Subject: solar flood light for walls without mains

Hello,

We sell yard and garden lighting through builders' merchants. Many customers want light on sheds, gates and stables that have no mains. We would like a wall-mounted LED flood light with its own battery, charged by a separate solar panel, that comes on by itself at dusk. We expect to sell 60,000 a year.

It should give 1,500 lumens for the first half hour. After that it may dim well down, but it should still be lit six hours after dusk on one charge. The panel is the one we already stock: 6 V, 12 W, about 2 A, with a two-pin waterproof connector threaded for a coupling cap. The lamp needs the mating half on a short lead.

It goes up on M8 wall anchors. On a flat wall the user must be able to aim it 75 degrees up or down from straight out. It has to keep its aim in a gale, which we put at 40 N on the front, and must not stay bent when someone pushes or pulls at it with 50 N.

It hangs outdoors all year, from -25 to 60 °C, and must meet IP65. The owner must be able to change the battery with ordinary hand tools.

Lamp and panel share a carton, so the body, without bracket and lead, may take up 240 x 190 x 65 mm. The whole lamp should weigh no more than 1.5 kg.

We aim at 15 euros ex works, without the panel. Our factory is a general lighting maker with machining, sheet metal, welding, extrusion cutting, metal casting, rubber and plastics moulding, plating, painting and electronics assembly. It has the usual suppliers of cells, optics, cable and hardware.

Please send us a proposal.

## Design

Sizes are in mm. x runs along the lamp's long side, y up, and z rearwards from the housing's front rim.

## One night's energy

At about 150 lm/W, 13 W gives 1,950 lm, which leaves 450 lm for losses in the current regulator, reflector and glass. I dim in steps: 100% for 0.5 h, 30% for 2.5 h, 15% for 3 h, then 10%. Six hours take 13 W x (0.5 + 0.75 + 0.45) h = 22 Wh.

One 6 Ah LiFePO4 cell holds 19 Wh and fails. Two in parallel hold 3.2 V x 12 Ah = 38.4 Wh, so the six hours use 58%. The panel puts that back in 22 / (3.2 x 2) = 3.4 h of full sun.

The 70 LEDs, 14 x 5, run in parallel from the battery, through the current regulator, at 13 / 3.2 = 4.1 A, with no boost converter to pay for.

## Battery, heat and 65 mm of depth

| Choice | Alternative | Why it loses |
|---|---|---|
| Battery below the LED board, both near the back wall | Battery behind the board | Pack and foam take 37 mm, so the LEDs stand that far from the cooling wall and heat the cells |
| Aluminium housing | Plastic | Heat leaves mainly through the patch behind the LEDs: 0.087 x 0.033 m x 10 W/m²K = 0.03 W/K |
| Aluminium housing | Zinc | 58,000 mm² of 2 mm wall weighs 0.77 kg instead of 0.31; the lamp reaches about 1.7 kg |
| Window under a screwed frame | Glued glass | The owner can't reach the battery |
| Friction pivots | Toothed joint | Friction already holds the gale; teeth add cost and coarse steps |

The tub's back and walls offer about 0.048 m². At 10 W/m²K, 13 W warms them by 27 K, an estimate to be tested. Five cast ribs, 87 x 3.2, stand behind the LED rows and meet the board through thermal paste. Two short ribs serve the regulator and the charger. The board is 1 mm FR4 with heat vias, which costs less than an aluminium core.

The pack, 33 across and 146 long, lies on foam 2 mm clear of the floor. Two steel straps hold it and cast stops locate its ends.

Such cells mustn't be charged below 0 °C, so the pack has a heating film of 6 V and 8 W under its sleeve, which the panel feeds in frost. The pack's 0.017 m² loses about 0.17 W/K at 10 W/m²K, so holding it at 5 °C when it is -25 outside takes 0.17 x 30 = 5.1 W, or 0.85 A. Full sun warms it in about half an hour. After that 1.15 A is left for charging, and the night's energy takes 22 / (3.2 x 1.15) = 6 h of full sun instead of 3.4. Should the controller leave the film on, a cut-out in the pack opens at 45 °C.

The reflector is a funnel round the LEDs in a plate that covers the battery. Its throat stays 3.5 mm off the board, because its metal coating conducts.

## A window that opens and still seals

The glass is 174 x 139 x 3, in a silicone channel with a bead on each face. The frame bottoms on the casting, metal on metal, so the squeeze doesn't depend on screw torque: each bead goes from 2.6 to 2.0, or 23%. A cast fence centres the seal with 0.3 mm of play.

I estimate 1,300 N of seal force, or 130 N on each of ten screws. Plastic would creep under that steady load, so the frame is aluminium too. The housing's holes for the frame's screws are blind and lie outside the seal. A membrane vent lets the air inside breathe, so that cooling doesn't suck water past the seal.

## Holding the aim

The battery, 0.3 kg at y -32.5, draws the balance point of the 1.08 kg lamp about 9 mm below the middle. I put the pivots at y -10, so weight hardly turns it.

An M6 bolt tightened to 5 N m pulls 5 / (0.2 x 0.006) = 4,170 N. Two ear faces at friction 0.15 and 4.6 mm mean radius hold 5.8 N m. A gale centred a quarter of the width off the middle gives 40 N x 51 mm = 2.0 N m.

Each bolt has 12 - 1.6 - 2.5 = 7.9 mm of thread in its ear. The tapped hole ends outside the tub, so it can't leak.

## The bracket on its wall

At 75 degrees up, the flange's edge reaches 86 mm behind the pivot, and a reach of 91 would do. At 75 down it wouldn't: the gland's end, 77 mm behind the pivot, would stand 11 mm from the bracket, close to an anchor, and the lead would have to turn sharply aside. Bent down the wall at 5 diameters, 27.5 mm inside the bend, the lead's back reaches 77 + 25 + 3 = 105 mm. A reach of 110 leaves 5 mm for an uneven wall, and the lead passes an anchor head 8 mm high by about 6 mm.

For a 50 N sideways push at the pivots, I treat the arms as hinged at the lamp, which is pessimistic. Each arm brings 25 N x 109 mm = 2,725 N mm to its wall slot, where 11.5 mm of strip remains. At 2.5 mm thick that is 227 MPa: S235 would have almost nothing in hand, but S355 bears 355 MPa. At 2 mm it would be 355 MPa, all that S355 has.

## Pieces at 60,000 a year

| Piece | Material | Process and what it asks |
|---|---|---|
| Housing | aluminium A380 | die-cast, side holes drilled, powder-coated; even walls, draft, slides at ears and gland |
| Front frame | aluminium A380 | die-cast, powder-coated; no undercuts, no machining |
| Bracket | S355 | progressive die, powder-coated; bend radius 4 on 2.5 mm |
| Straps (2) | galvanised DX51D, 0.8 mm | progressive die; holes clear of bends |
| Reflector | PC-ABS, 1.6 mm | injection-moulded, metallised; open funnel |
| Seal | silicone, 40 Shore A | compression-moulded; parting line away from the beads |
| Pads (4) | self-adhesive foam | die-cut |
| Board | FR4 | reflowed, connectors soldered; parts on one side, back flat over the ribs |

All 23 M3 screws are thread-forming, 8 mm long, in cored holes. That saves tapping, and only the two pivot holes are tapped.

Glass, battery pack, M12 gland, lead with plug, vent and fasteners are bought. The 5.5 mm lead suits the gland's 3 to 6.5 mm range.

## Assembly from the front

1. Stick the vent over its hole from inside, fit gland and locknut, feed in the lead and tighten the dome nut.
2. Paste and screw down the board; clamp the lead's cores in its terminal.
3. Stick two pads on the floor, lay in the battery, screw the padded straps over it and plug it in.
4. Screw in the reflector, on washers.
5. Stretch the seal round the glass, lay both inside the fence and screw on the frame.
6. Set the bracket over the ears and fit spring washers and bolts.

## Check against the brief

| Target | Verdict |
|---|---|
| Body 240 x 190 x 65 | Met: 212 over the bolt heads, 169 over the gland, 58 deep |
| 1.5 kg | Met: 1.25 kg |
| 1,500 lm | To be tested; output falls once the battery is below about 3.2 V |
| Six hours, on at dusk | A new, warm pack suffices, with 38.4 Wh for 22; what it gives in frost and when aged must be worked out from the cells' data. The controller's program is still to be written and tested |
| Panel and connector | Plug rated 5 A for 2 A; its fit isn't shown, so please send us the thread and pin layout of your panel's connector; charging to be tested |
| M8 anchors | Met: 8.5 mm slots; anchor heads up to 8 mm high clear the tub and the lead |
| 75 degrees up and down | Met: the lamp turns 91 each way, and at 75 down the lead has room for a bend of 5 diameters |
| Gale, 40 N | Met by calculation; friction on paint, and the bolts' pull once the powder has crept, to be tested |
| Hand, 50 N | Not fully shown: 227 of S355's 355 MPa for a push at the pivots; a push at a corner also twists the strip. That stress must be worked out at every tilt, and the strip thickened if it is too high; then to be tested |
| IP65 | To be tested; with every tolerance at its worst, squeeze falls to about 4%, so the beads must be made higher or the tolerances closer before release |
| -25 to 60 °C | Missed in part: it charges only with the battery at 0 to 45 °C, dims above 50 and goes dark above 60; below -20 °C, where such cells are seldom rated to discharge, light is to be tested, with a cell rated for -25 °C that we have yet to find. In frost the film warms the cells for charging, by calculation down to -25 °C, to be tested. There it needs 0.17 x 25 = 4.2 W before any charging starts. The film's 6² / 8 = 4.5 ohms take that at 0.97 A, about half of full sun, so on dull days the lamp has only what the battery still holds. For the hot end I know no cheap cure: is it acceptable to you that the lamp pauses there? |
| Battery change | Met: screws and a plug, no solder or glue |
| 15 euros | Not costed; served by cored holes, FR4, stamped strip and no boost converter |

Other weak spots are still open: the bracket has no zinc under its powder, so chips will rust; it must be zinc-plated first. Its arms are exactly as far apart as the ears, 196 mm, which leaves no room for powder on four faces; the bracket must be widened by that and its bending tolerance. The reflector's posts are solid and may be porous inside; if sawn castings show pores at the screws, the posts must be cored deeper.

design.py (build123d, millimetres) builds the pieces and their assembly, and ends with product, the parts list, where each made piece names the folder of its shop programs. Its other words: bodies: what moves as one, the first standing still; joins: how the copies of a body hold; joints: a tree, each at 0 in the pose drawn; holds_by: the pair that keeps a setting, or hand, or load; stops: copies that meet at the end of a range; cables: drawn only; order: each copy with the way it comes from, and how far; show: about six seconds of the product at work; stands: false if it is held, hung or bolted down; mounted: what a wall, door or bench holds; yearly: how many are made in a year; spec: the ratings, loads, sizes and flows of such a product.

FILE: design.py
"""Pieces of the lamp are drawn with z = 0 at the housing's rim."""
from math import copysign, cos, radians, sin, tan

from build123d import *


# Housing, outside
LENGTH, WIDTH, HEIGHT, CORNER = 200, 165, 51, 16
FLANGE_H = 5
TUB_L, TUB_W, TUB_CORNER, TUB_EDGE, LEAN = 170.5, 134.5, 7.5, 5, 5  # length and width at the flange
ROOT = 1
WALL, DRAFT, INNER_ROOT = 2, 3, 0.6
DIAMONDS, DIAMOND_FIRST, DIAMOND_PITCH, DIAMOND_ASPECT = 9, 10, 16.3, 0.78  # half diagonals along x, and y to x
RIB_W, RIB_H, RIB_DRAFT = 0.8, 0.4, 0.5
BOSS_D, BOSS_H, BOSS_EDGE, TIE_D = 6, 3.2, 0.6, 2.6
BOSS_X, BOSS_Y, END_BOSS_X, END_BOSS_Y = 74, 75.5, 93, 37.5
PIVOT_Y, PIVOT_Z, PIVOT_THREAD = -10, 17, 6  # M6
EAR_X, EAR_T, EAR_W, EAR_H, EAR_LEAN, EAR_CORNER = 98, 6.5, 24, 19.5, 10, 6
WEB_H, WEB_T, WEB_STEP = 12.5, 1.4, 0.4
HUB_W, HUB_H, HUB_CORNER, PIVOT_GRIP = 12, 17.5, 4.5, 9  # hub behind each ear, for 1.5 d of thread
EAR_CORE_L, EAR_CORE_W, EAR_CORE_H = 17, 3.5, 8
GLAND_X, GLAND_Z, GLAND_HOLE = 48.5, 29, 12.2  # hole for an M12 x 1.5 gland
GLAND_SEAT = 16.5  # the ribs stop short of the gland's sealing ring
VENT_Y, VENT_Z, VENT_HOLE, VENT_D, VENT_T = -26, 34, 2.5, 10, 0.3  # breather in the far wall

# Housing, inside
LAND_Z, FLOOR_Z = FLANGE_H - WALL, HEIGHT - WALL
POST_D, POST_H, POST_DRAFT = 6, 8, 1.5
SEAT_Z = FLOOR_Z - POST_H
HEAT_RIB_L, HEAT_RIB_W, SHORT_RIB_L, SUPPORT_L, SUPPORT_W, END_STOP_L = 87, 3.2, 16, 30, 2, 11
SCREW_D, SCREW_L, HEAD_D, HEAD_H, SCREW_HOLE = 3, 8, 5.6, 2.4, 3.7  # thread-forming M3, DIN 7500 C
PILOT_D, PILOT_DRAFT, BOSS_PILOT = 2.85, 0.7, 6.7  # cored holes for DIN 7500 M3, and their depth in the flange bosses
FLAT_WASHER_D, FLAT_WASHER_BORE, FLAT_WASHER_T = 7, 3.2, 0.5  # ISO 7089, M3

# Bracket
STRIP_W, BEND_R, REACH, TILT = 20, 4, 110, 21.5  # reach: pivot to wall face, with room for the lead's bend
STRIP_T = 2.5
PIVOT_HOLE, WALL_HOLE, SLOT_L, SLOT_W, SLOT_X = 6.6, 10, 26, 8.5, 45  # slots for M8 anchors
WASHER_D, WASHER_BORE, WASHER_T = 11.8, 6.1, 1.6  # DIN 127 B, M6
SWING = 91.3  # each way from square, until the bracket meets the flange

# Window, seal and front frame
GLASS_L, GLASS_W, GLASS_T, GLASS_CORNER = 174, 139, 3, 9
SEAL_H, SEAL_SQUEEZE, SEAL_LEG = 2.6, 0.6, 1.4  # on each face of the glass; silicone of 40 Shore A
SEAL_T, SEAL_LAP, SEAL_EDGE, BEAD_W, BEAD_IN = 0.8, 3.5, 0.6, 1.5, 1.1
GLASS_Z = LAND_Z - SEAL_H + SEAL_SQUEEZE - GLASS_T  # outer face
SEAL_PLAY, FENCE_W, FENCE_LEAN = 0.3, 1.6, 8  # a fence on the flange centres the seal
FRAME_T, FRAME_WALL, FRAME_PLAY, FRAME_LAP, FRAME_BEVEL = 2.4, 1.6, 0.4, 5, 0.6
HEAD_ROOM, DRAIN_L, DRAIN_W = 6.3, 10, 2.5
POCKET_Z = GLASS_Z - SEAL_H + SEAL_SQUEEZE
FRONT = FRAME_T - POCKET_Z  # the frame stands this far before the rim

# LED board, in its own coordinates
BOARD_LEFT, BOARD_RIGHT, BOARD_W, BOARD_T, BOARD_R, BOARD_Y = -70, 56, 62, 1, 2, 26
LED_COLUMNS, LED_ROWS, LED_PITCH_X, LED_PITCH_Y, FIELD_Y, FIELD_GAP = 14, 5, 5.5, 7.5, 9, 7  # the gap takes the middle screw
HEAT_RIB_Y = FIELD_Y + 1.6  # behind the LEDs' cathodes
BOARD_HOLES = [(x, y) for x in (-51, 51) for y in (-26, 26)] + [(0, HEAT_RIB_Y)]
CHARGER, DRIVER, SUPPORT = (-28, -25), (38, -17.5), (-59, -6)  # ribs behind the hot parts and beside the connectors
PANEL_PINS, TERMINAL_HOLE = [(-65, -14 - 5 * k) for k in range(2)], 1.3  # screw terminal: plus, minus
BATTERY_PINS, HEADER_HOLE = [(-64, 8 - 3.96 * k) for k in range(4)], 1.7  # JST VH header: plus, thermistor, minus, heating film

# Reflector
REFLECTOR_T, REFLECTOR_Z, THROAT_Z = 1.6, 4.7, 36.5
MOUTH, THROAT = (74, -14, 60), (43, 8, 54)  # half length, lower and upper edge
MOUTH_CORNER, THROAT_CORNER = 8, 3
REFLECTOR_SCREWS = [(x, y) for x in (-79, 79) for y in (-45, 45)]

# Battery, straps and pads
PACK_D, PACK_L, PACK_Y = 33, 146, -32.5  # two 32650 cells end to end, their protection board and heating film, in a sleeve
STRAP_X, STRAP_W, STRAP_T, STRAP_R, STRAP_SPAN, STRAP_HOLES, STRAP_L = 28, 14, 0.8, 1, 34, 45, 53
PAD_L, PAD_T, PAD_R, PAD_SQUEEZE = 20, 3, 1, 1
PACK_Z = FLOOR_Z - PAD_T + PAD_SQUEEZE - PACK_D / 2  # on foam, clear of the warm casting
STRAP_H = SEAT_Z - PACK_Z + PACK_D / 2 + PAD_T - PAD_SQUEEZE

# Gland, lead and plug
GLAND_THREAD, GLAND_AF, GLAND_RING, GLAND_HEX, GLAND_NUT, GLAND_H, GLAND_ENTRY = 12, 15, 1, 5, 16, 21, 7
GLAND_NECK, GLAND_SLEEVE, LOCKNUT_AF, LOCKNUT_T = 12.4, 9.8, 18, 5
LEAD_D, CORE_D = 5.5, 1.8
LEAD = [(53, -114, 29), (57, -142, 18.5), (55, -169.5, 10), (47.5, -187, 5), (33.5, -202, 3),
        (7, -211, 5), (-26.5, -204, 13.5), (-52, -183, 25), (-64, -165.5, 36), (-69, -153, 44.5)]
PLUG_WAY, PLUG_TURN = (-13, 26, 16), -50
PLUG_D, PLUG_NECK, RELIEF_L, PLUG_L = 11.5, 10.3, 8, 31
CAP_D, CAP_FLATS, CAP_L, CAP_Z = 18.5, 17.5, 15, 19

FRAME_SCREWS = ([(x, y) for x in (-BOSS_X, 0, BOSS_X) for y in (-BOSS_Y, BOSS_Y)]
                + [(x, y) for x in (-END_BOSS_X, END_BOSS_X) for y in (-END_BOSS_Y, END_BOSS_Y)])
BOARD_SCREWS = [(-x, BOARD_Y + y) for x, y in BOARD_HOLES]
STRAP_SCREWS = [(x, PACK_Y + s * STRAP_HOLES / 2) for x in (-STRAP_X, STRAP_X) for s in (-1, 1)]
PILOTS = ((FRAME_SCREWS, 0, BOSS_PILOT), (BOARD_SCREWS + STRAP_SCREWS, SEAT_Z, POST_H),  # places, level, depth
          (REFLECTOR_SCREWS, REFLECTOR_Z + REFLECTOR_T, POST_H))
GLAND_PLANE = Plane((GLAND_X, -TUB_W / 2 + (GLAND_Z - FLANGE_H) * tan(radians(LEAN)), GLAND_Z),
                    x_dir=(1, 0, 0), z_dir=(0, -cos(radians(LEAN)), sin(radians(LEAN))))
GLAND_WAY = Plane.XZ.shift_origin((GLAND_X, 0, GLAND_Z))
VENT_PLANE = Plane((-TUB_L / 2 + (VENT_Z - FLANGE_H) * tan(radians(LEAN)), VENT_Y, VENT_Z),
                   z_dir=(cos(radians(LEAN)), 0, -sin(radians(LEAN))))
UP = (Align.CENTER, Align.CENTER, Align.MIN)


def level(z):
    return Plane.XY.offset(z)


def pane(grow=0.0, mode=Mode.ADD):
    """The outline of the glass, grown all round."""
    return RectangleRounded(GLASS_L + 2 * grow, GLASS_W + 2 * grow, GLASS_CORNER + grow, mode=mode)


def tub(inset):
    """The tub from the rim's level up, with its faces moved in by inset."""
    grow = FLANGE_H * tan(radians(LEAN)) - inset / cos(radians(LEAN))
    with BuildPart() as body:
        with BuildSketch():
            Rectangle(TUB_L + 2 * grow, TUB_W + 2 * grow)
        extrude(amount=HEIGHT - inset, taper=LEAN)
        fillet(body.edges().group_by(Axis.Z)[1], TUB_CORNER - inset)
        fillet(body.faces().sort_by(Axis.Z)[-1].edges(), TUB_EDGE - inset)
    return body.part


def diamond_ribs():
    """Nested diamonds on the back, which run on down the walls."""
    side = DIAMOND_ASPECT / (1 + DIAMOND_ASPECT**2) ** 0.5  # distance of a side per mm of half diagonal
    root = RIB_W / 2 + (HEIGHT - FLANGE_H) * tan(radians(RIB_DRAFT))
    with BuildPart() as ribs:
        for k in reversed(range(DIAMONDS)):
            for way, mode in ((1, Mode.ADD), (-1, Mode.SUBTRACT)):
                a = DIAMOND_FIRST + k * DIAMOND_PITCH + way * root / side
                with BuildSketch(level(FLANGE_H)):
                    Polygon((a, 0), (0, a * DIAMOND_ASPECT), (-a, 0), (0, -a * DIAMOND_ASPECT), align=None)
                extrude(amount=HEIGHT, taper=way * RIB_DRAFT, mode=mode)
        add(tub(-RIB_H), mode=Mode.INTERSECT)
        with Locations(GLAND_WAY):
            Cylinder(GLAND_SEAT / 2, WIDTH, align=UP, mode=Mode.SUBTRACT)
    return ribs.part


def ear():
    """A pivot ear with its hub, and the two webs that tie it to the wall."""
    face = Plane((EAR_X, PIVOT_Y, FLANGE_H), x_dir=(0, 1, 0), z_dir=(1, 0, 0))
    slope = tan(radians(DRAFT))
    with BuildPart() as part:
        for width, height, lean, corner, thick in ((EAR_W, EAR_H, EAR_LEAN, EAR_CORNER, EAR_T),
                                                   (HUB_W, HUB_H, DRAFT, HUB_CORNER, PIVOT_GRIP)):
            with BuildSketch(face) as outline:
                Trapezoid(width, height, 90 - lean, align=(Align.CENTER, Align.MIN))
                fillet(outline.vertices().group_by(Axis.Y)[-1], corner)
            plate = extrude(amount=-2 * thick, mode=Mode.PRIVATE)
            back = Plane((EAR_X - thick, 0, PIVOT_Z), z_dir=(1, 0, -slope))
            add(split(plate, back, mode=Mode.PRIVATE))
        with BuildSketch(face.offset(-EAR_T / 2)):
            foot = EAR_W / 2 - WEB_STEP
            top = foot - WEB_H * tan(radians(EAR_LEAN))
            Polygon((foot, 0), (top, WEB_H), (top - WEB_T, WEB_H), (top - WEB_T - WEB_H * slope, 0), align=None)
            mirror(about=Plane.YZ)
        extrude(amount=TUB_L / 2 - WALL - EAR_X + EAR_T / 2)
    return part.part


def posts():
    """What stands on the floor: seats for the board, the straps and the reflector, and the battery's end stops."""
    with BuildPart() as part:
        with BuildSketch(level(SEAT_Z)):
            with Locations((0, BOARD_Y + HEAT_RIB_Y)), GridLocations(0, LED_PITCH_Y, 1, LED_ROWS):
                SlotOverall(HEAT_RIB_L, HEAT_RIB_W)  # a rib behind each row of LEDs
            with Locations(*[(-x, BOARD_Y + y) for x, y in (CHARGER, DRIVER)]):
                SlotOverall(SHORT_RIB_L, HEAT_RIB_W)
            with Locations((-SUPPORT[0], BOARD_Y + SUPPORT[1])):
                SlotOverall(SUPPORT_L, SUPPORT_W, rotation=90)
            with Locations((0, PACK_Y)), GridLocations(PACK_L + SUPPORT_W + 2, 0, 2, 1):
                SlotOverall(END_STOP_L, SUPPORT_W, rotation=90)
        extrude(amount=POST_H + 1, taper=-DRAFT)
        with BuildSketch(level(SEAT_Z)):
            with Locations(*BOARD_SCREWS, *STRAP_SCREWS):
                Circle(POST_D / 2)
        extrude(amount=POST_H + 1, taper=-DRAFT)
        with BuildSketch(level(REFLECTOR_Z + REFLECTOR_T)):
            for x, y in REFLECTOR_SCREWS:
                SlotCenterPoint((copysign(TUB_L / 2 - WALL, x), y), (x, y), POST_D)
        extrude(amount=FLOOR_Z - REFLECTOR_Z, taper=-POST_DRAFT)
    return part.part


def make_housing(drilled=True):
    with BuildPart() as housing:
        with BuildSketch():
            RectangleRounded(LENGTH, WIDTH, CORNER)
        extrude(amount=FLANGE_H, taper=DRAFT)
        add(tub(0))
        fillet(housing.faces().filter_by(Plane.XY).sort_by(Axis.Z)[1].inner_wires()[0].edges(), ROOT)
        add(diamond_ribs())
        add([ear(), mirror(ear(), Plane.YZ, mode=Mode.PRIVATE)])

        # blind screw bosses, each tied to the wall by a low rib
        with BuildSketch(level(FLANGE_H)):
            with Locations(*FRAME_SCREWS):
                Circle(BOSS_D / 2)
        extrude(amount=BOSS_H, taper=DRAFT)
        fillet(housing.edges(Select.LAST).group_by(Axis.Z)[-1], BOSS_EDGE)
        for x, y in FRAME_SCREWS:
            inward = (0, -y, 0) if abs(y) == BOSS_Y else (-x, 0, 0)
            with Locations(Plane((x, y, FLANGE_H), z_dir=inward)):
                Cylinder(TIE_D / 2, BOSS_Y - TUB_W / 2 + 1, align=UP)

        # seat of the window within its fence, coring round it and under the ears, and the room inside
        fence = SEAL_T + SEAL_PLAY + LAND_Z * tan(radians(FENCE_LEAN))
        with BuildPart(mode=Mode.SUBTRACT) as recess:
            with BuildSketch():
                RectangleRounded(LENGTH - 2 * WALL, WIDTH - 2 * WALL, CORNER - WALL)
            extrude(amount=LAND_Z, taper=DRAFT)
            with BuildSketch():
                pane(fence + FENCE_W)
                for x, y in FRAME_SCREWS:
                    SlotCenterPoint((x, copysign(GLASS_W / 2, y)) if abs(y) == BOSS_Y else (copysign(GLASS_L / 2, x), y), (x, y), BOSS_D)
            extrude(amount=LAND_Z, taper=-DRAFT, mode=Mode.SUBTRACT)
            with BuildSketch():
                pane(fence)
            extrude(amount=LAND_Z, taper=FENCE_LEAN)
            fillet(recess.edges().group_by(Axis.Z)[-1], INNER_ROOT)
        with BuildSketch(level(LAND_Z)):
            with Locations((0, PIVOT_Y)), GridLocations(2 * EAR_X - EAR_T - 1, 0, 2, 1):
                SlotOverall(EAR_CORE_L, EAR_CORE_W, rotation=90)
        extrude(amount=EAR_CORE_H, taper=DRAFT, mode=Mode.SUBTRACT)
        with BuildPart(mode=Mode.SUBTRACT) as room:
            add(tub(WALL))
            add(posts(), mode=Mode.SUBTRACT)
            fillet([edge for wire in room.faces().sort_by(Axis.Z)[-1].inner_wires() for edge in wire.edges()], INNER_ROOT)

        for places, z, depth in PILOTS:
            with BuildSketch(level(z)), Locations(*places):
                Circle(PILOT_D / 2)
            extrude(amount=depth, taper=PILOT_DRAFT, mode=Mode.SUBTRACT)

        if drilled:
            with Locations(*[Plane((s * EAR_X, PIVOT_Y, PIVOT_Z), z_dir=(-s, 0, 0)) for s in (-1, 1)]):
                Cylinder(PIVOT_THREAD / 2, PIVOT_GRIP + 1, align=UP, mode=Mode.SUBTRACT)
            with Locations(GLAND_PLANE):
                Cylinder(GLAND_HOLE / 2, 3 * WALL, mode=Mode.SUBTRACT)
            with Locations(VENT_PLANE):
                Cylinder(VENT_HOLE / 2, 3 * WALL, mode=Mode.SUBTRACT)
    return housing.part


def make_bracket():
    """The pivot axis is x; the wall face is at z = REACH."""
    with BuildPart() as bracket:
        with BuildSketch(Plane.XZ) as section:
            with Locations((0, -STRIP_W / 2)):
                Rectangle(2 * (EAR_X + STRIP_T), REACH + STRIP_W / 2, align=(Align.CENTER, Align.MIN))
                fillet(section.vertices().group_by(Axis.Y)[-1], BEND_R + STRIP_T)
            with Locations((0, REACH - STRIP_T)):
                RectangleRounded(2 * EAR_X, 2 * REACH, BEND_R, align=(Align.CENTER, Align.MAX), mode=Mode.SUBTRACT)
        extrude(amount=STRIP_W / 2, both=True)
        with BuildSketch(Plane.YZ):  # round ends and pivot holes
            Rectangle(STRIP_W, STRIP_W, align=(Align.CENTER, Align.MAX))
            Circle(STRIP_W / 2, mode=Mode.SUBTRACT)
            Circle(PIVOT_HOLE / 2)
        extrude(amount=LENGTH, both=True, mode=Mode.SUBTRACT)
        with BuildSketch(level(REACH)):
            Circle(WALL_HOLE / 2)
            with GridLocations(2 * SLOT_X, 0, 2, 1):
                SlotOverall(SLOT_L, SLOT_W)
        extrude(amount=-STRIP_T, mode=Mode.SUBTRACT)
    return bracket.part


def make_glass():
    with BuildPart() as glass:
        with BuildSketch(level(GLASS_Z)):
            pane()
        extrude(amount=GLASS_T)
    return glass.part


def make_seal():
    """A channel round the edge of the glass, the same on both sides. Its two beads are drawn free; land and frame squeeze them."""
    with BuildPart() as seal:
        with BuildSketch(level(GLASS_Z + GLASS_T / 2)):
            pane(SEAL_T)
            pane(-SEAL_LAP, Mode.SUBTRACT)
        extrude(amount=GLASS_T / 2 + SEAL_LEG, both=True)
        fillet([edge for face in seal.faces().filter_by(Plane.XY) for edge in face.outer_wire().edges()], SEAL_EDGE)
        with BuildSketch(level(GLASS_Z + GLASS_T / 2)):
            pane(-BEAD_IN)
            pane(-BEAD_IN - BEAD_W, Mode.SUBTRACT)
        extrude(amount=GLASS_T / 2 + SEAL_H, both=True)
        levels = seal.edges().group_by(Axis.Z)
        fillet(levels[0] + levels[-1], 0.4 * BEAD_W)
        add(make_glass(), mode=Mode.SUBTRACT)
    return seal.part


def make_frame():
    """A Z section. Its flange bottoms on the fence and the ten bosses, metal on metal, which sets the squeeze of the seal."""
    inset, pocket = WALL + FRAME_PLAY, SEAL_T + SEAL_PLAY
    with BuildPart() as frame:
        with BuildSketch():
            RectangleRounded(LENGTH - 2 * inset, WIDTH - 2 * inset, CORNER - inset)
            with GridLocations(BOSS_X, WIDTH - 2 * inset, 2, 2):  # notches that drain the flange
                SlotOverall(DRAIN_L, 2 * DRAIN_W, mode=Mode.SUBTRACT)
        extrude(amount=-FRAME_T, taper=DRAFT)
        with BuildSketch(level(-FRAME_T)):
            pane(pocket + FRAME_WALL)
        extrude(amount=FRAME_T - FRONT, taper=DRAFT)
        fillet(frame.faces().filter_by(Plane.XY).sort_by(Axis.Z)[1].inner_wires()[0].edges(), INNER_ROOT)
        fillet(frame.edges().group_by(Axis.Z)[0], 2 * INNER_ROOT)
        with BuildSketch(level(POCKET_Z)):  # pocket for the seal, with a lead-in
            pane(pocket)
        extrude(amount=-POCKET_Z, taper=-DRAFT, mode=Mode.SUBTRACT)
        fillet(frame.edges(Select.LAST).group_by(Axis.Z)[0], INNER_ROOT)
        chamfer(frame.faces().sort_by(Axis.Z)[-1].inner_wires()[0].edges(), FRAME_BEVEL)
        with BuildSketch(level(POCKET_Z)):  # window
            pane(-FRAME_LAP)
        extrude(amount=-FRAME_T, taper=-5 * DRAFT, mode=Mode.SUBTRACT)
        with BuildSketch(level(-FRAME_T)), Locations(*FRAME_SCREWS):  # screw holes, and flat seats for the heads
            Circle(SCREW_HOLE / 2)
        extrude(amount=FRAME_T, taper=-DRAFT, mode=Mode.SUBTRACT)
        with BuildSketch(level(-FRAME_T)), Locations(*FRAME_SCREWS):
            Circle(HEAD_ROOM / 2)
        extrude(amount=-FRAME_T, mode=Mode.SUBTRACT)
    return frame.part


def funnel(wall):
    """The reflector's funnel, with its faces moved out by wall."""
    depth = THROAT_Z - REFLECTOR_Z
    dx, low, high = (wall * (1 + ((m - t) / depth) ** 2) ** 0.5 for m, t in zip(MOUTH, THROAT))
    with BuildPart() as body:
        for z, (x, y0, y1), corner in ((REFLECTOR_Z, MOUTH, MOUTH_CORNER), (THROAT_Z, THROAT, THROAT_CORNER)):
            with BuildSketch(level(z)), Locations((0, (y0 - low + y1 + high) / 2)):
                RectangleRounded(2 * (x + dx), y1 + high - y0 + low, corner + wall)
        loft(ruled=True)
    return body.part


def make_reflector():
    """A funnel round the LEDs, in a plate that hides the battery."""
    inset = WALL + 0.8
    with BuildPart() as reflector:
        with BuildSketch(level(REFLECTOR_Z)):
            RectangleRounded(TUB_L - 2 * inset, TUB_W - 2 * inset, TUB_CORNER - WALL)
            with Locations(*REFLECTOR_SCREWS):
                Circle(SCREW_HOLE / 2, mode=Mode.SUBTRACT)
        extrude(amount=REFLECTOR_T)
        add(funnel(REFLECTOR_T))
        add(funnel(0), mode=Mode.SUBTRACT)
    return reflector.part


def make_board():
    with BuildPart() as board:
        with BuildSketch():
            with Locations((BOARD_LEFT, 0)):
                RectangleRounded(BOARD_RIGHT - BOARD_LEFT, BOARD_W, BOARD_R, align=(Align.MIN, Align.CENTER))
            for places, d in ((BOARD_HOLES, SCREW_HOLE), (PANEL_PINS, TERMINAL_HOLE), (BATTERY_PINS, HEADER_HOLE)):
                with Locations(*places):
                    Circle(d / 2, mode=Mode.SUBTRACT)
        extrude(amount=BOARD_T)
    return board.part


def make_strap():
    """A hat section, its feet on z = 0."""
    with BuildPart() as strap:
        with BuildSketch(Plane.YZ):
            with BuildLine():
                half = STRAP_SPAN / 2
                FilletPolyline((0, STRAP_H), (half, STRAP_H), (half, 0), (STRAP_L / 2, 0), radius=(STRAP_R, STRAP_R + STRAP_T))
                offset(amount=STRAP_T, side=Side.LEFT)
            make_face()
            mirror(about=Plane.YZ)
        extrude(amount=STRAP_W / 2, both=True)
        with GridLocations(0, STRAP_HOLES, 1, 2):
            Hole(SCREW_HOLE / 2)
    return strap.part


def make_pad():
    with BuildPart() as pad:
        with BuildSketch():
            RectangleRounded(STRAP_W, PAD_L, PAD_R)
        extrude(amount=PAD_T)
    return pad.part


def make_battery():
    with BuildPart() as pack:
        Cylinder(PACK_D / 2, PACK_L, rotation=(0, 90, 0))
        fillet(pack.edges().filter_by(GeomType.CIRCLE), 1.5)
    return pack.part

def make_vent():
    with BuildPart() as vent:
        Cylinder(VENT_D / 2, VENT_T, align=UP)
    return vent.part


def hexagon(flats, z, height, bevel=0.05):
    """A hexagon with turned corners."""
    with BuildPart() as body:
        with Locations((0, 0, z)):
            Cylinder(0.58 * flats, height, align=UP)
        chamfer(body.edges().filter_by(GeomType.CIRCLE), bevel * flats)
        with BuildSketch(level(z)):
            RegularPolygon(flats / 2, 6, major_radius=False)
        extrude(amount=height, mode=Mode.INTERSECT)
    return body.part

def make_gland_body():
    with BuildPart() as body:
        add(hexagon(GLAND_AF, GLAND_RING, GLAND_HEX - GLAND_RING, bevel=0.02))
        with Locations((0, 0, -GLAND_ENTRY)):
            Cylinder(GLAND_THREAD / 2, GLAND_ENTRY + GLAND_RING, align=UP)
            Cylinder(LEAD_D / 2 + 1, GLAND_H, align=UP, mode=Mode.SUBTRACT)
        with Locations((0, 0, GLAND_HEX)):
            Cylinder(GLAND_NECK / 2, GLAND_NUT - GLAND_HEX - 1, align=UP)
            Cylinder(GLAND_SLEEVE / 2, GLAND_H, align=UP, mode=Mode.SUBTRACT)
    return body.part


def make_gland_seal():
    """The sleeve that grips the lead, and the ring under the hexagon."""
    with BuildPart() as seal:
        with BuildSketch(level(GLAND_HEX)):
            Circle(GLAND_SLEEVE / 2)
            Circle(LEAD_D / 2, mode=Mode.SUBTRACT)
        extrude(amount=GLAND_H - GLAND_HEX - 3)
        with BuildSketch():
            Circle(GLAND_AF / 2)
            Circle(GLAND_THREAD / 2, mode=Mode.SUBTRACT)
        extrude(amount=GLAND_RING)
    return seal.part


def make_gland_nut():
    low = GLAND_HEX + 1
    with BuildPart() as nut:
        with Locations((0, 0, low)):
            Cylinder(GLAND_AF / 2 - 0.2, GLAND_H - low, align=UP)
        fillet(nut.edges().sort_by(Axis.Z)[-1], 3.3)
        add(hexagon(GLAND_AF, low, GLAND_NUT - low))
        with BuildSketch(level(low)):  # grip grooves on the flats
            with PolarLocations(GLAND_AF / 2, 6, 30), GridLocations(0, 0.8, 1, 9):
                Rectangle(0.3, 0.3)
        extrude(amount=GLAND_NUT - low, mode=Mode.SUBTRACT)
        with Locations((0, 0, low)):
            for d, top in ((GLAND_NECK, GLAND_NUT), (GLAND_SLEEVE, GLAND_H - 3), (LEAD_D + 2, GLAND_H)):
                Cylinder(d / 2, top - low, align=UP, mode=Mode.SUBTRACT)
    return nut.part


def make_gland_locknut():
    with BuildPart() as nut:
        add(hexagon(LOCKNUT_AF, -WALL - LOCKNUT_T, LOCKNUT_T))
        Hole(GLAND_THREAD / 2)
    return nut.part


def make_plug():
    """Moulded on the lead, which enters at z = 0."""
    r, neck = PLUG_D / 2, PLUG_NECK / 2
    with BuildPart() as plug:
        with BuildSketch(Plane.XZ):
            Polygon((0, 0), (r - 1.7, 0), (r - 0.8, RELIEF_L), (r - 0.4, RELIEF_L), (r, CAP_Z - 2), (neck, CAP_Z - 2),
                    (neck, CAP_Z - 1), (r, CAP_Z - 1), (r, CAP_Z), (neck, CAP_Z), (neck, CAP_Z + 2), (r + 1, CAP_Z + 2),
                    (r + 1, CAP_Z + 4), (r - 1, CAP_Z + 4), (r - 1, PLUG_L), (0, PLUG_L), align=None)
        revolve(axis=Axis.Z)
        for k in (1, 2, 3):  # slots of the strain relief
            with BuildSketch(level(k * RELIEF_L / 3.6)):
                Circle(r)
                Circle(LEAD_D / 2 + 0.6, mode=Mode.SUBTRACT)
                Rectangle(1.6, PLUG_D, mode=Mode.SUBTRACT)
            extrude(amount=0.9, mode=Mode.SUBTRACT)
        with Locations((0, 0, PLUG_L)), GridLocations(3.6, 0, 2, 1):
            Hole(0.8, 6)  # two contact sockets
    return plug.part


def make_plug_cap():
    with BuildPart() as cap:
        with Locations((0, 0, CAP_Z)):
            Cylinder(CAP_D / 2, CAP_L, align=UP)
        fillet(cap.edges().filter_by(GeomType.CIRCLE), 1)
        with BuildSketch(level(CAP_Z)):  # six grooved flats
            Circle(CAP_D)
            RegularPolygon(CAP_FLATS / 2, 6, major_radius=False, mode=Mode.SUBTRACT)
            with PolarLocations(CAP_FLATS / 2, 6, 30), GridLocations(0, 0.7, 1, 8):
                Rectangle(0.4, 0.3)
        extrude(amount=CAP_L - 1.5, mode=Mode.SUBTRACT)
        with Locations((0, 0, CAP_Z + CAP_L)):
            CounterBoreHole(PLUG_NECK / 2 + 0.1, PLUG_D / 2 + 1.3, CAP_L - 2)
    return cap.part


def make_screw():
    """DIN 7500 C, M3 x 8"""
    with BuildPart() as screw:
        Cylinder(HEAD_D / 2, HEAD_H, align=UP)
        fillet(screw.edges().sort_by(Axis.Z)[-1], 1.2)
        with BuildSketch(level(HEAD_H)):
            Rectangle(3, 0.7)
            Rectangle(0.7, 3)
        extrude(amount=-1.6, mode=Mode.SUBTRACT)
        with Locations((0, 0, -SCREW_L)):
            Cylinder(SCREW_D / 2, SCREW_L, align=UP)
        chamfer(screw.edges().sort_by(Axis.Z)[0], 0.4)
    return screw.part


def make_flat_washer():
    with BuildPart() as washer:
        Cylinder(FLAT_WASHER_D / 2, FLAT_WASHER_T, align=UP)
        Hole(FLAT_WASHER_BORE / 2)
    return washer.part


def make_bolt():
    """ISO 4017 M6 x 12"""
    with BuildPart() as bolt:
        add(hexagon(10, 0, 4))
        with Locations((0, 0, -12)):
            Cylinder(PIVOT_THREAD / 2, 12, align=UP)
        chamfer(bolt.edges().sort_by(Axis.Z)[0], 0.6)
    return bolt.part


def make_washer():
    with BuildPart() as washer:
        Cylinder(WASHER_D / 2, WASHER_T, align=UP)
        Hole(WASHER_BORE / 2)
        with Locations(Location((WASHER_D / 2, 0, WASHER_T / 2), (30, 0, 0))):
            Box(WASHER_D / 2, 0.4, 4 * WASHER_T, mode=Mode.SUBTRACT)
    return washer.part


LAMP = Pos(0, 0, FRONT)
GLAND = LAMP * GLAND_PLANE.location
PLUG = Plane(LEAD[-1], z_dir=PLUG_WAY).location * Rot(0, 0, PLUG_TURN)


def facing_front(x, y, z):
    return LAMP * Pos(x, y, z) * Rot(0, 180, 0)


def on_pivot(side, x):
    return LAMP * Pos(side * x, PIVOT_Y, PIVOT_Z) * Rot(0, 90 * side, 0)


BOARD = facing_front(0, BOARD_Y, SEAT_Z)

if __name__ == "__main__":
    screw, bolt, washer, strap, pad = make_screw(), make_bolt(), make_washer(), make_strap(), make_pad()
    assembly = Compound(children=[
        LAMP * make_housing(),  # Housing-1
        LAMP * Pos(0, PIVOT_Y, PIVOT_Z) * Rot(-TILT, 0, 0) * make_bracket(),  # Bracket-1
        *[on_pivot(s, EAR_X + STRIP_T) * washer for s in (-1, 1)],  # Spring washer
        *[on_pivot(s, EAR_X + STRIP_T + WASHER_T) * Rot(0, 0, 15) * bolt for s in (-1, 1)],  # Pivot bolt
        GLAND * Rot(0, 0, 40) * make_gland_body(),  # Gland body-1
        GLAND * make_gland_seal(),  # Gland seal-1
        GLAND * Rot(0, 0, 48) * make_gland_nut(),  # Gland dome nut-1
        GLAND * make_gland_locknut(),  # Gland locknut-1
        LAMP * VENT_PLANE.offset(WALL).location * make_vent(),  # Membrane vent-1
        PLUG * make_plug(),  # Plug-1
        PLUG * make_plug_cap(),  # Plug cap-1
        BOARD * make_board(),  # LED board-1
        LAMP * Pos(0, PACK_Y, PACK_Z) * make_battery(),  # Battery-1
        *[facing_front(x, PACK_Y, SEAT_Z) * strap for x in (-STRAP_X, STRAP_X)],  # Battery strap
        *[LAMP * Pos(x, PACK_Y, z) * pad for z in (SEAT_Z - STRAP_H, FLOOR_Z - PAD_T) for x in (-STRAP_X, STRAP_X)],  # Foam pad
        LAMP * make_reflector(),  # Reflector-1
        LAMP * make_seal(),  # Window seal-1
        LAMP * make_glass(),  # Glass-1
        LAMP * make_frame(),  # Front frame-1
        *[facing_front(*p, SEAT_Z - BOARD_T) * screw for p in BOARD_SCREWS],  # Screw
        *[facing_front(*p, SEAT_Z - STRAP_T) * screw for p in STRAP_SCREWS],  # Screw
        *[facing_front(*p, REFLECTOR_Z - FLAT_WASHER_T) * screw for p in REFLECTOR_SCREWS],  # Screw
        *[facing_front(*p, -FRAME_T) * screw for p in FRAME_SCREWS],  # Screw
        *[facing_front(*p, REFLECTOR_Z) * make_flat_washer() for p in REFLECTOR_SCREWS],  # Flat washer
    ])


def cable(d, finish, *points):
    """A cable on the lamp: each point is a Location that gives its direction too, or a plain point on the way."""
    spots = [p.position if isinstance(p, Location) else Vector(p) for p in points]
    ways = [p.z_axis.direction if isinstance(p, Location) else (spots[k + 1] - spots[k - 1]).normalized()
            for k, p in enumerate(points)]
    return {"d": d, "finish": finish, "through": [["lamp", list(p), list(w)] for p, w in zip(spots, ways)]}


def into_header(pin):
    """A lead's way down through the battery's plug, whose housing isn't drawn"""
    return [BOARD * Pos(*pin, BOARD_T + z) * Rot(180, 0, 0) for z in (15, 9)]


def into_terminal(pin):
    return BOARD * Pos(*pin, BOARD_T + 3) * Rot(0, 90, 0)


def copies(name, first, last):
    return [f"{name}-{k}" for k in range(first, last + 1)]


def from_front(*names):
    return {"put": list(names), "from": [0, 0, -1], "travel": 60}


PIVOT = [0, PIVOT_Y, PIVOT_Z + FRONT]
OUT = GLAND_PLANE.z_dir
GLAND_NAME = "black nylon cable gland with ribbed dome nut, M12 x 1.5, for cable of 3 to 6.5 mm, IP68"
PLUG_NAME = "waterproof 2-pin DC plug with coupling cap, moulded on a 2 x 0.75 mm2 lead, 24 V 5 A, IP67"
DOME_THREAD = {"d": GLAND_NECK, "pitch": 1.5, "from": [0, 0, GLAND_HEX + 1], "to": [0, 0, GLAND_NUT - 1]}

product = {
    "name": "Solar LED flood light, outdoor",
    "yearly": 60000,
    "pieces": {
        # the paint on housing, frame and bracket is a polyester powder coat
        "Housing": {"folder": "housing", "material": "aluminium A380", "finish": "#e2e2e2 paint",
                    "threads": [{"male": False, "d": PIVOT_THREAD, "pitch": 1, "from": [s * EAR_X, PIVOT_Y, PIVOT_Z],
                                 "to": [s * (EAR_X - PIVOT_GRIP), PIVOT_Y, PIVOT_Z]} for s in (-1, 1)]},
        "Bracket": {"folder": "bracket", "material": "structural steel S355", "finish": "#e2e2e2 paint"},
        "Front frame": {"folder": "frame", "material": "aluminium A380", "finish": "#e2e2e2 paint"},
        "Reflector": {"folder": "reflector", "material": "PC-ABS", "finish": "chrome"},  # vacuum-metallised
        "Window seal": {"folder": "seal", "material": "silicone", "finish": "light grey rubber"},
        # the board lies in thermal paste that isn't drawn
        "LED board": {"folder": "board", "material": "FR4", "finish": "white plastic"},
        "Battery strap": {"folder": "strap", "material": "galvanised steel DX51D", "finish": "zinc steel"},
        "Foam pad": {"folder": "pad", "material": "foam", "finish": "black rubber"},
        "Glass": {"bought": f"toughened glass {GLASS_L} x {GLASS_W} x {GLASS_T}", "material": "glass", "finish": "clear", "grams": 181},
        "Battery": {"bought": "LiFePO4 battery pack 3.2 V 12 Ah, two 32650 cells in parallel, with protection board, 10k thermistor, "
                              "6 V 8 W heating film with 45 C cut-out, and four leads to a JST VH plug",
                    "finish": "#1f6fd0 plastic", "grams": 300},
        "Gland body": {"bought": GLAND_NAME, "material": "pa6", "finish": "black plastic", "grams": 2,
                       "threads": [{"male": True, "d": GLAND_THREAD, "pitch": 1.5, "from": [0, 0, GLAND_RING], "to": [0, 0, -GLAND_ENTRY]},
                                   {"male": True, **DOME_THREAD}]},
        "Gland seal": {"bought": GLAND_NAME, "material": "rubber EPDM", "finish": "black rubber", "grams": 0.6},
        "Gland dome nut": {"bought": GLAND_NAME, "material": "pa6", "finish": "black plastic", "grams": 1.3,
                           "threads": [{"male": False, **DOME_THREAD}]},
        "Gland locknut": {"bought": GLAND_NAME, "material": "pa6", "finish": "black plastic", "grams": 1,
                          "threads": [{"male": False, "d": GLAND_THREAD, "pitch": 1.5, "from": [0, 0, -WALL], "to": [0, 0, -WALL - LOCKNUT_T]}]},
        # PET is only the backing that carries the adhesive; the membrane is ePTFE
        "Membrane vent": {"bought": "ePTFE membrane vent 10 mm, IP67, on a self-adhesive polyester backing", "material": "PET",
                          "finish": "white plastic", "grams": 0.05},
        "Plug": {"bought": PLUG_NAME, "material": "PVC", "finish": "black plastic", "grams": 4},
        "Plug cap": {"bought": PLUG_NAME, "material": "pa6", "finish": "black plastic", "grams": 2},
        "Pivot bolt": {"bought": "ISO4017 M6x12", "material": "stainless steel 304", "finish": "stainless steel"},
        "Spring washer": {"bought": "spring lock washer M6, DIN 127 B, 6.1 x 11.8 x 1.6", "material": "stainless spring steel 301",
                          "finish": "stainless steel", "grams": 0.9},
        "Screw": {"bought": "thread-forming pan head screw M3 x 8, DIN 7500 C", "material": "stainless steel 304", "finish": "stainless steel",
                  "grams": 0.8, "threads": [{"male": True, "d": SCREW_D, "pitch": -0.5, "from": [0, 0, 0], "to": [0, 0, -SCREW_L]}]},
        "Flat washer": {"bought": "ISO7089 M3", "material": "stainless steel 304", "finish": "stainless steel"},
    },
    "bodies": {
        "bracket": ["Bracket-1"],
        "lamp": ["Housing-1", "Front frame-1", "Reflector-1", "Window seal-1", "Glass-1", "LED board-1", "Battery-1",
                 "Gland body-1", "Gland seal-1", "Gland dome nut-1", "Gland locknut-1", "Plug-1", "Plug cap-1", "Membrane vent-1",
                 *copies("Battery strap", 1, 2), *copies("Foam pad", 1, 4), *copies("Pivot bolt", 1, 2),
                 *copies("Spring washer", 1, 2), *copies("Flat washer", 1, 4), *copies("Screw", 1, 23)],
    },
    "joins": [["Foam pad-1", "Battery strap-1", "glue"], ["Foam pad-2", "Battery strap-2", "glue"],
              ["Foam pad-3", "Housing-1", "glue"], ["Foam pad-4", "Housing-1", "glue"], ["Membrane vent-1", "Housing-1", "glue"]],
    # the lamp's own range, which a flat wall leaves free; near its lower end the bracket pushes the lead aside
    "joints": [{"name": "tilt", "type": "hinge", "on": "bracket", "moves": "lamp", "at": PIVOT, "axis": [1, 0, 0],
                "range": [-SWING - TILT, SWING - TILT], "holds_by": ["Housing-1", "Bracket-1"]}],
    "stops": [{"joint": "tilt", "at": s * SWING - TILT, "between": ["Housing-1", "Bracket-1"]} for s in (-1, 1)],
    "cables": [
        cable(LEAD_D, "black rubber", GLAND * Pos(0, 0, -GLAND_ENTRY), GLAND * Pos(0, 0, GLAND_H), *LEAD[:-1], PLUG, PLUG * Pos(0, 0, RELIEF_L)),
        *[cable(CORE_D, colour, GLAND * Pos(2 * k - 1, 0, -GLAND_ENTRY) * Rot(180, 0, 0),
                *[(x + 2 * k, y, FRONT + z) for x, y, z in ((53, -54, 24), (66, -45, 14), (76, -32, 16), (76, -20, 34), (75, 2 - 3 * k, 36))],
                into_terminal(PANEL_PINS[k])) for k, colour in enumerate(("red plastic", "black plastic"))],
        *[cable(CORE_D, colour, LAMP * Pos(PACK_L / 2, PACK_Y + 10, PACK_Z - 2 - 2 * k) * Rot(0, 90, 0),
                *[(x, y, FRONT + z) for x, y, z in ((77, -16, 28 - 2 * k), (73, 5, 25 - 2 * k), (67, 31 - 4 * k, 21))],
                *into_header(BATTERY_PINS[k])) for k, colour in enumerate(("red plastic", "yellow plastic", "black plastic", "white plastic"))],
    ],
    "order": [
        {"put": ["Housing-1"]},
        {"put": ["Membrane vent-1"], "path": [[10, 0, 0], [0, 0, -60]]},
        {"put": ["Gland body-1", "Gland seal-1", "Gland dome nut-1"], "from": list(OUT), "travel": 30},
        {"put": ["Gland locknut-1"], "path": [list(-OUT * 10), [0, 0, -60]]},
        {"put": ["Plug-1", "Plug cap-1"], "from": [0, -1, 0], "travel": 30},  # its lead is fed in, then the dome nut is tightened
        from_front("LED board-1"), from_front(*copies("Screw", 1, 5)),  # then the lead's cores are clamped in the terminal
        from_front(*copies("Foam pad", 3, 4)), from_front("Battery-1"),
        *[{"group": f"strap {k}", "steps": [{"put": [f"Battery strap-{k}"]}, {"put": [f"Foam pad-{k}"], "from": [0, 0, 1], "travel": 35}]}
          for k in (1, 2)],
        from_front("@strap 1"), from_front("@strap 2"), from_front(*copies("Screw", 6, 9)),  # then the battery is plugged in
        from_front("Reflector-1"), from_front(*copies("Flat washer", 1, 4)), from_front(*copies("Screw", 10, 13)),
        {"group": "window", "steps": [{"put": ["Glass-1"]}, {"put": ["Window seal-1"], "from": [0, 0, 1], "travel": 10}]},  # stretched on
        from_front("@window"), from_front("Front frame-1"), from_front(*copies("Screw", 14, 23)),
        {"put": ["Bracket-1"], "from": [0, 0, 1], "travel": 60},
        *[{"put": [f"{name}-{k}"], "from": [s, 0, 0], "travel": 20} for k, s in ((1, -1), (2, 1)) for name in ("Spring washer", "Pivot bolt")],
    ],
    "show": [{"move": {"tilt": 25}, "seconds": 1}, {"move": {"tilt": -85}, "seconds": 2}, {"light": True, "seconds": 1},
             {"move": {"tilt": -60}, "seconds": 1.5}, {"move": {"tilt": 0}, "seconds": 1.5}],
    "stands": False,
    "mounted": ["Bracket-1"],
    # watts at full brightness; it dims to a mean of 3.7 W over the rated hours, which take 58% of the battery
    # it charges only while the battery is at 0 to 45 C; in frost the panel warms it first
    "spec": {"volts": 3.2, "watts": 13, "ip": 65, "run_hours": 6, "use": "outdoor", "celsius": [-25, 60], "grams": 1250,
             "loads": [{"on": "Housing-1", "newtons": 40, "way": [0, 0, 1]},  # a gale on the window; a hand that pushes and pulls
                       {"on": "Housing-1", "newtons": 50, "way": [1, 0, 0]},
                       {"on": "Housing-1", "newtons": 50, "way": [0, 0, -1]}]},
}
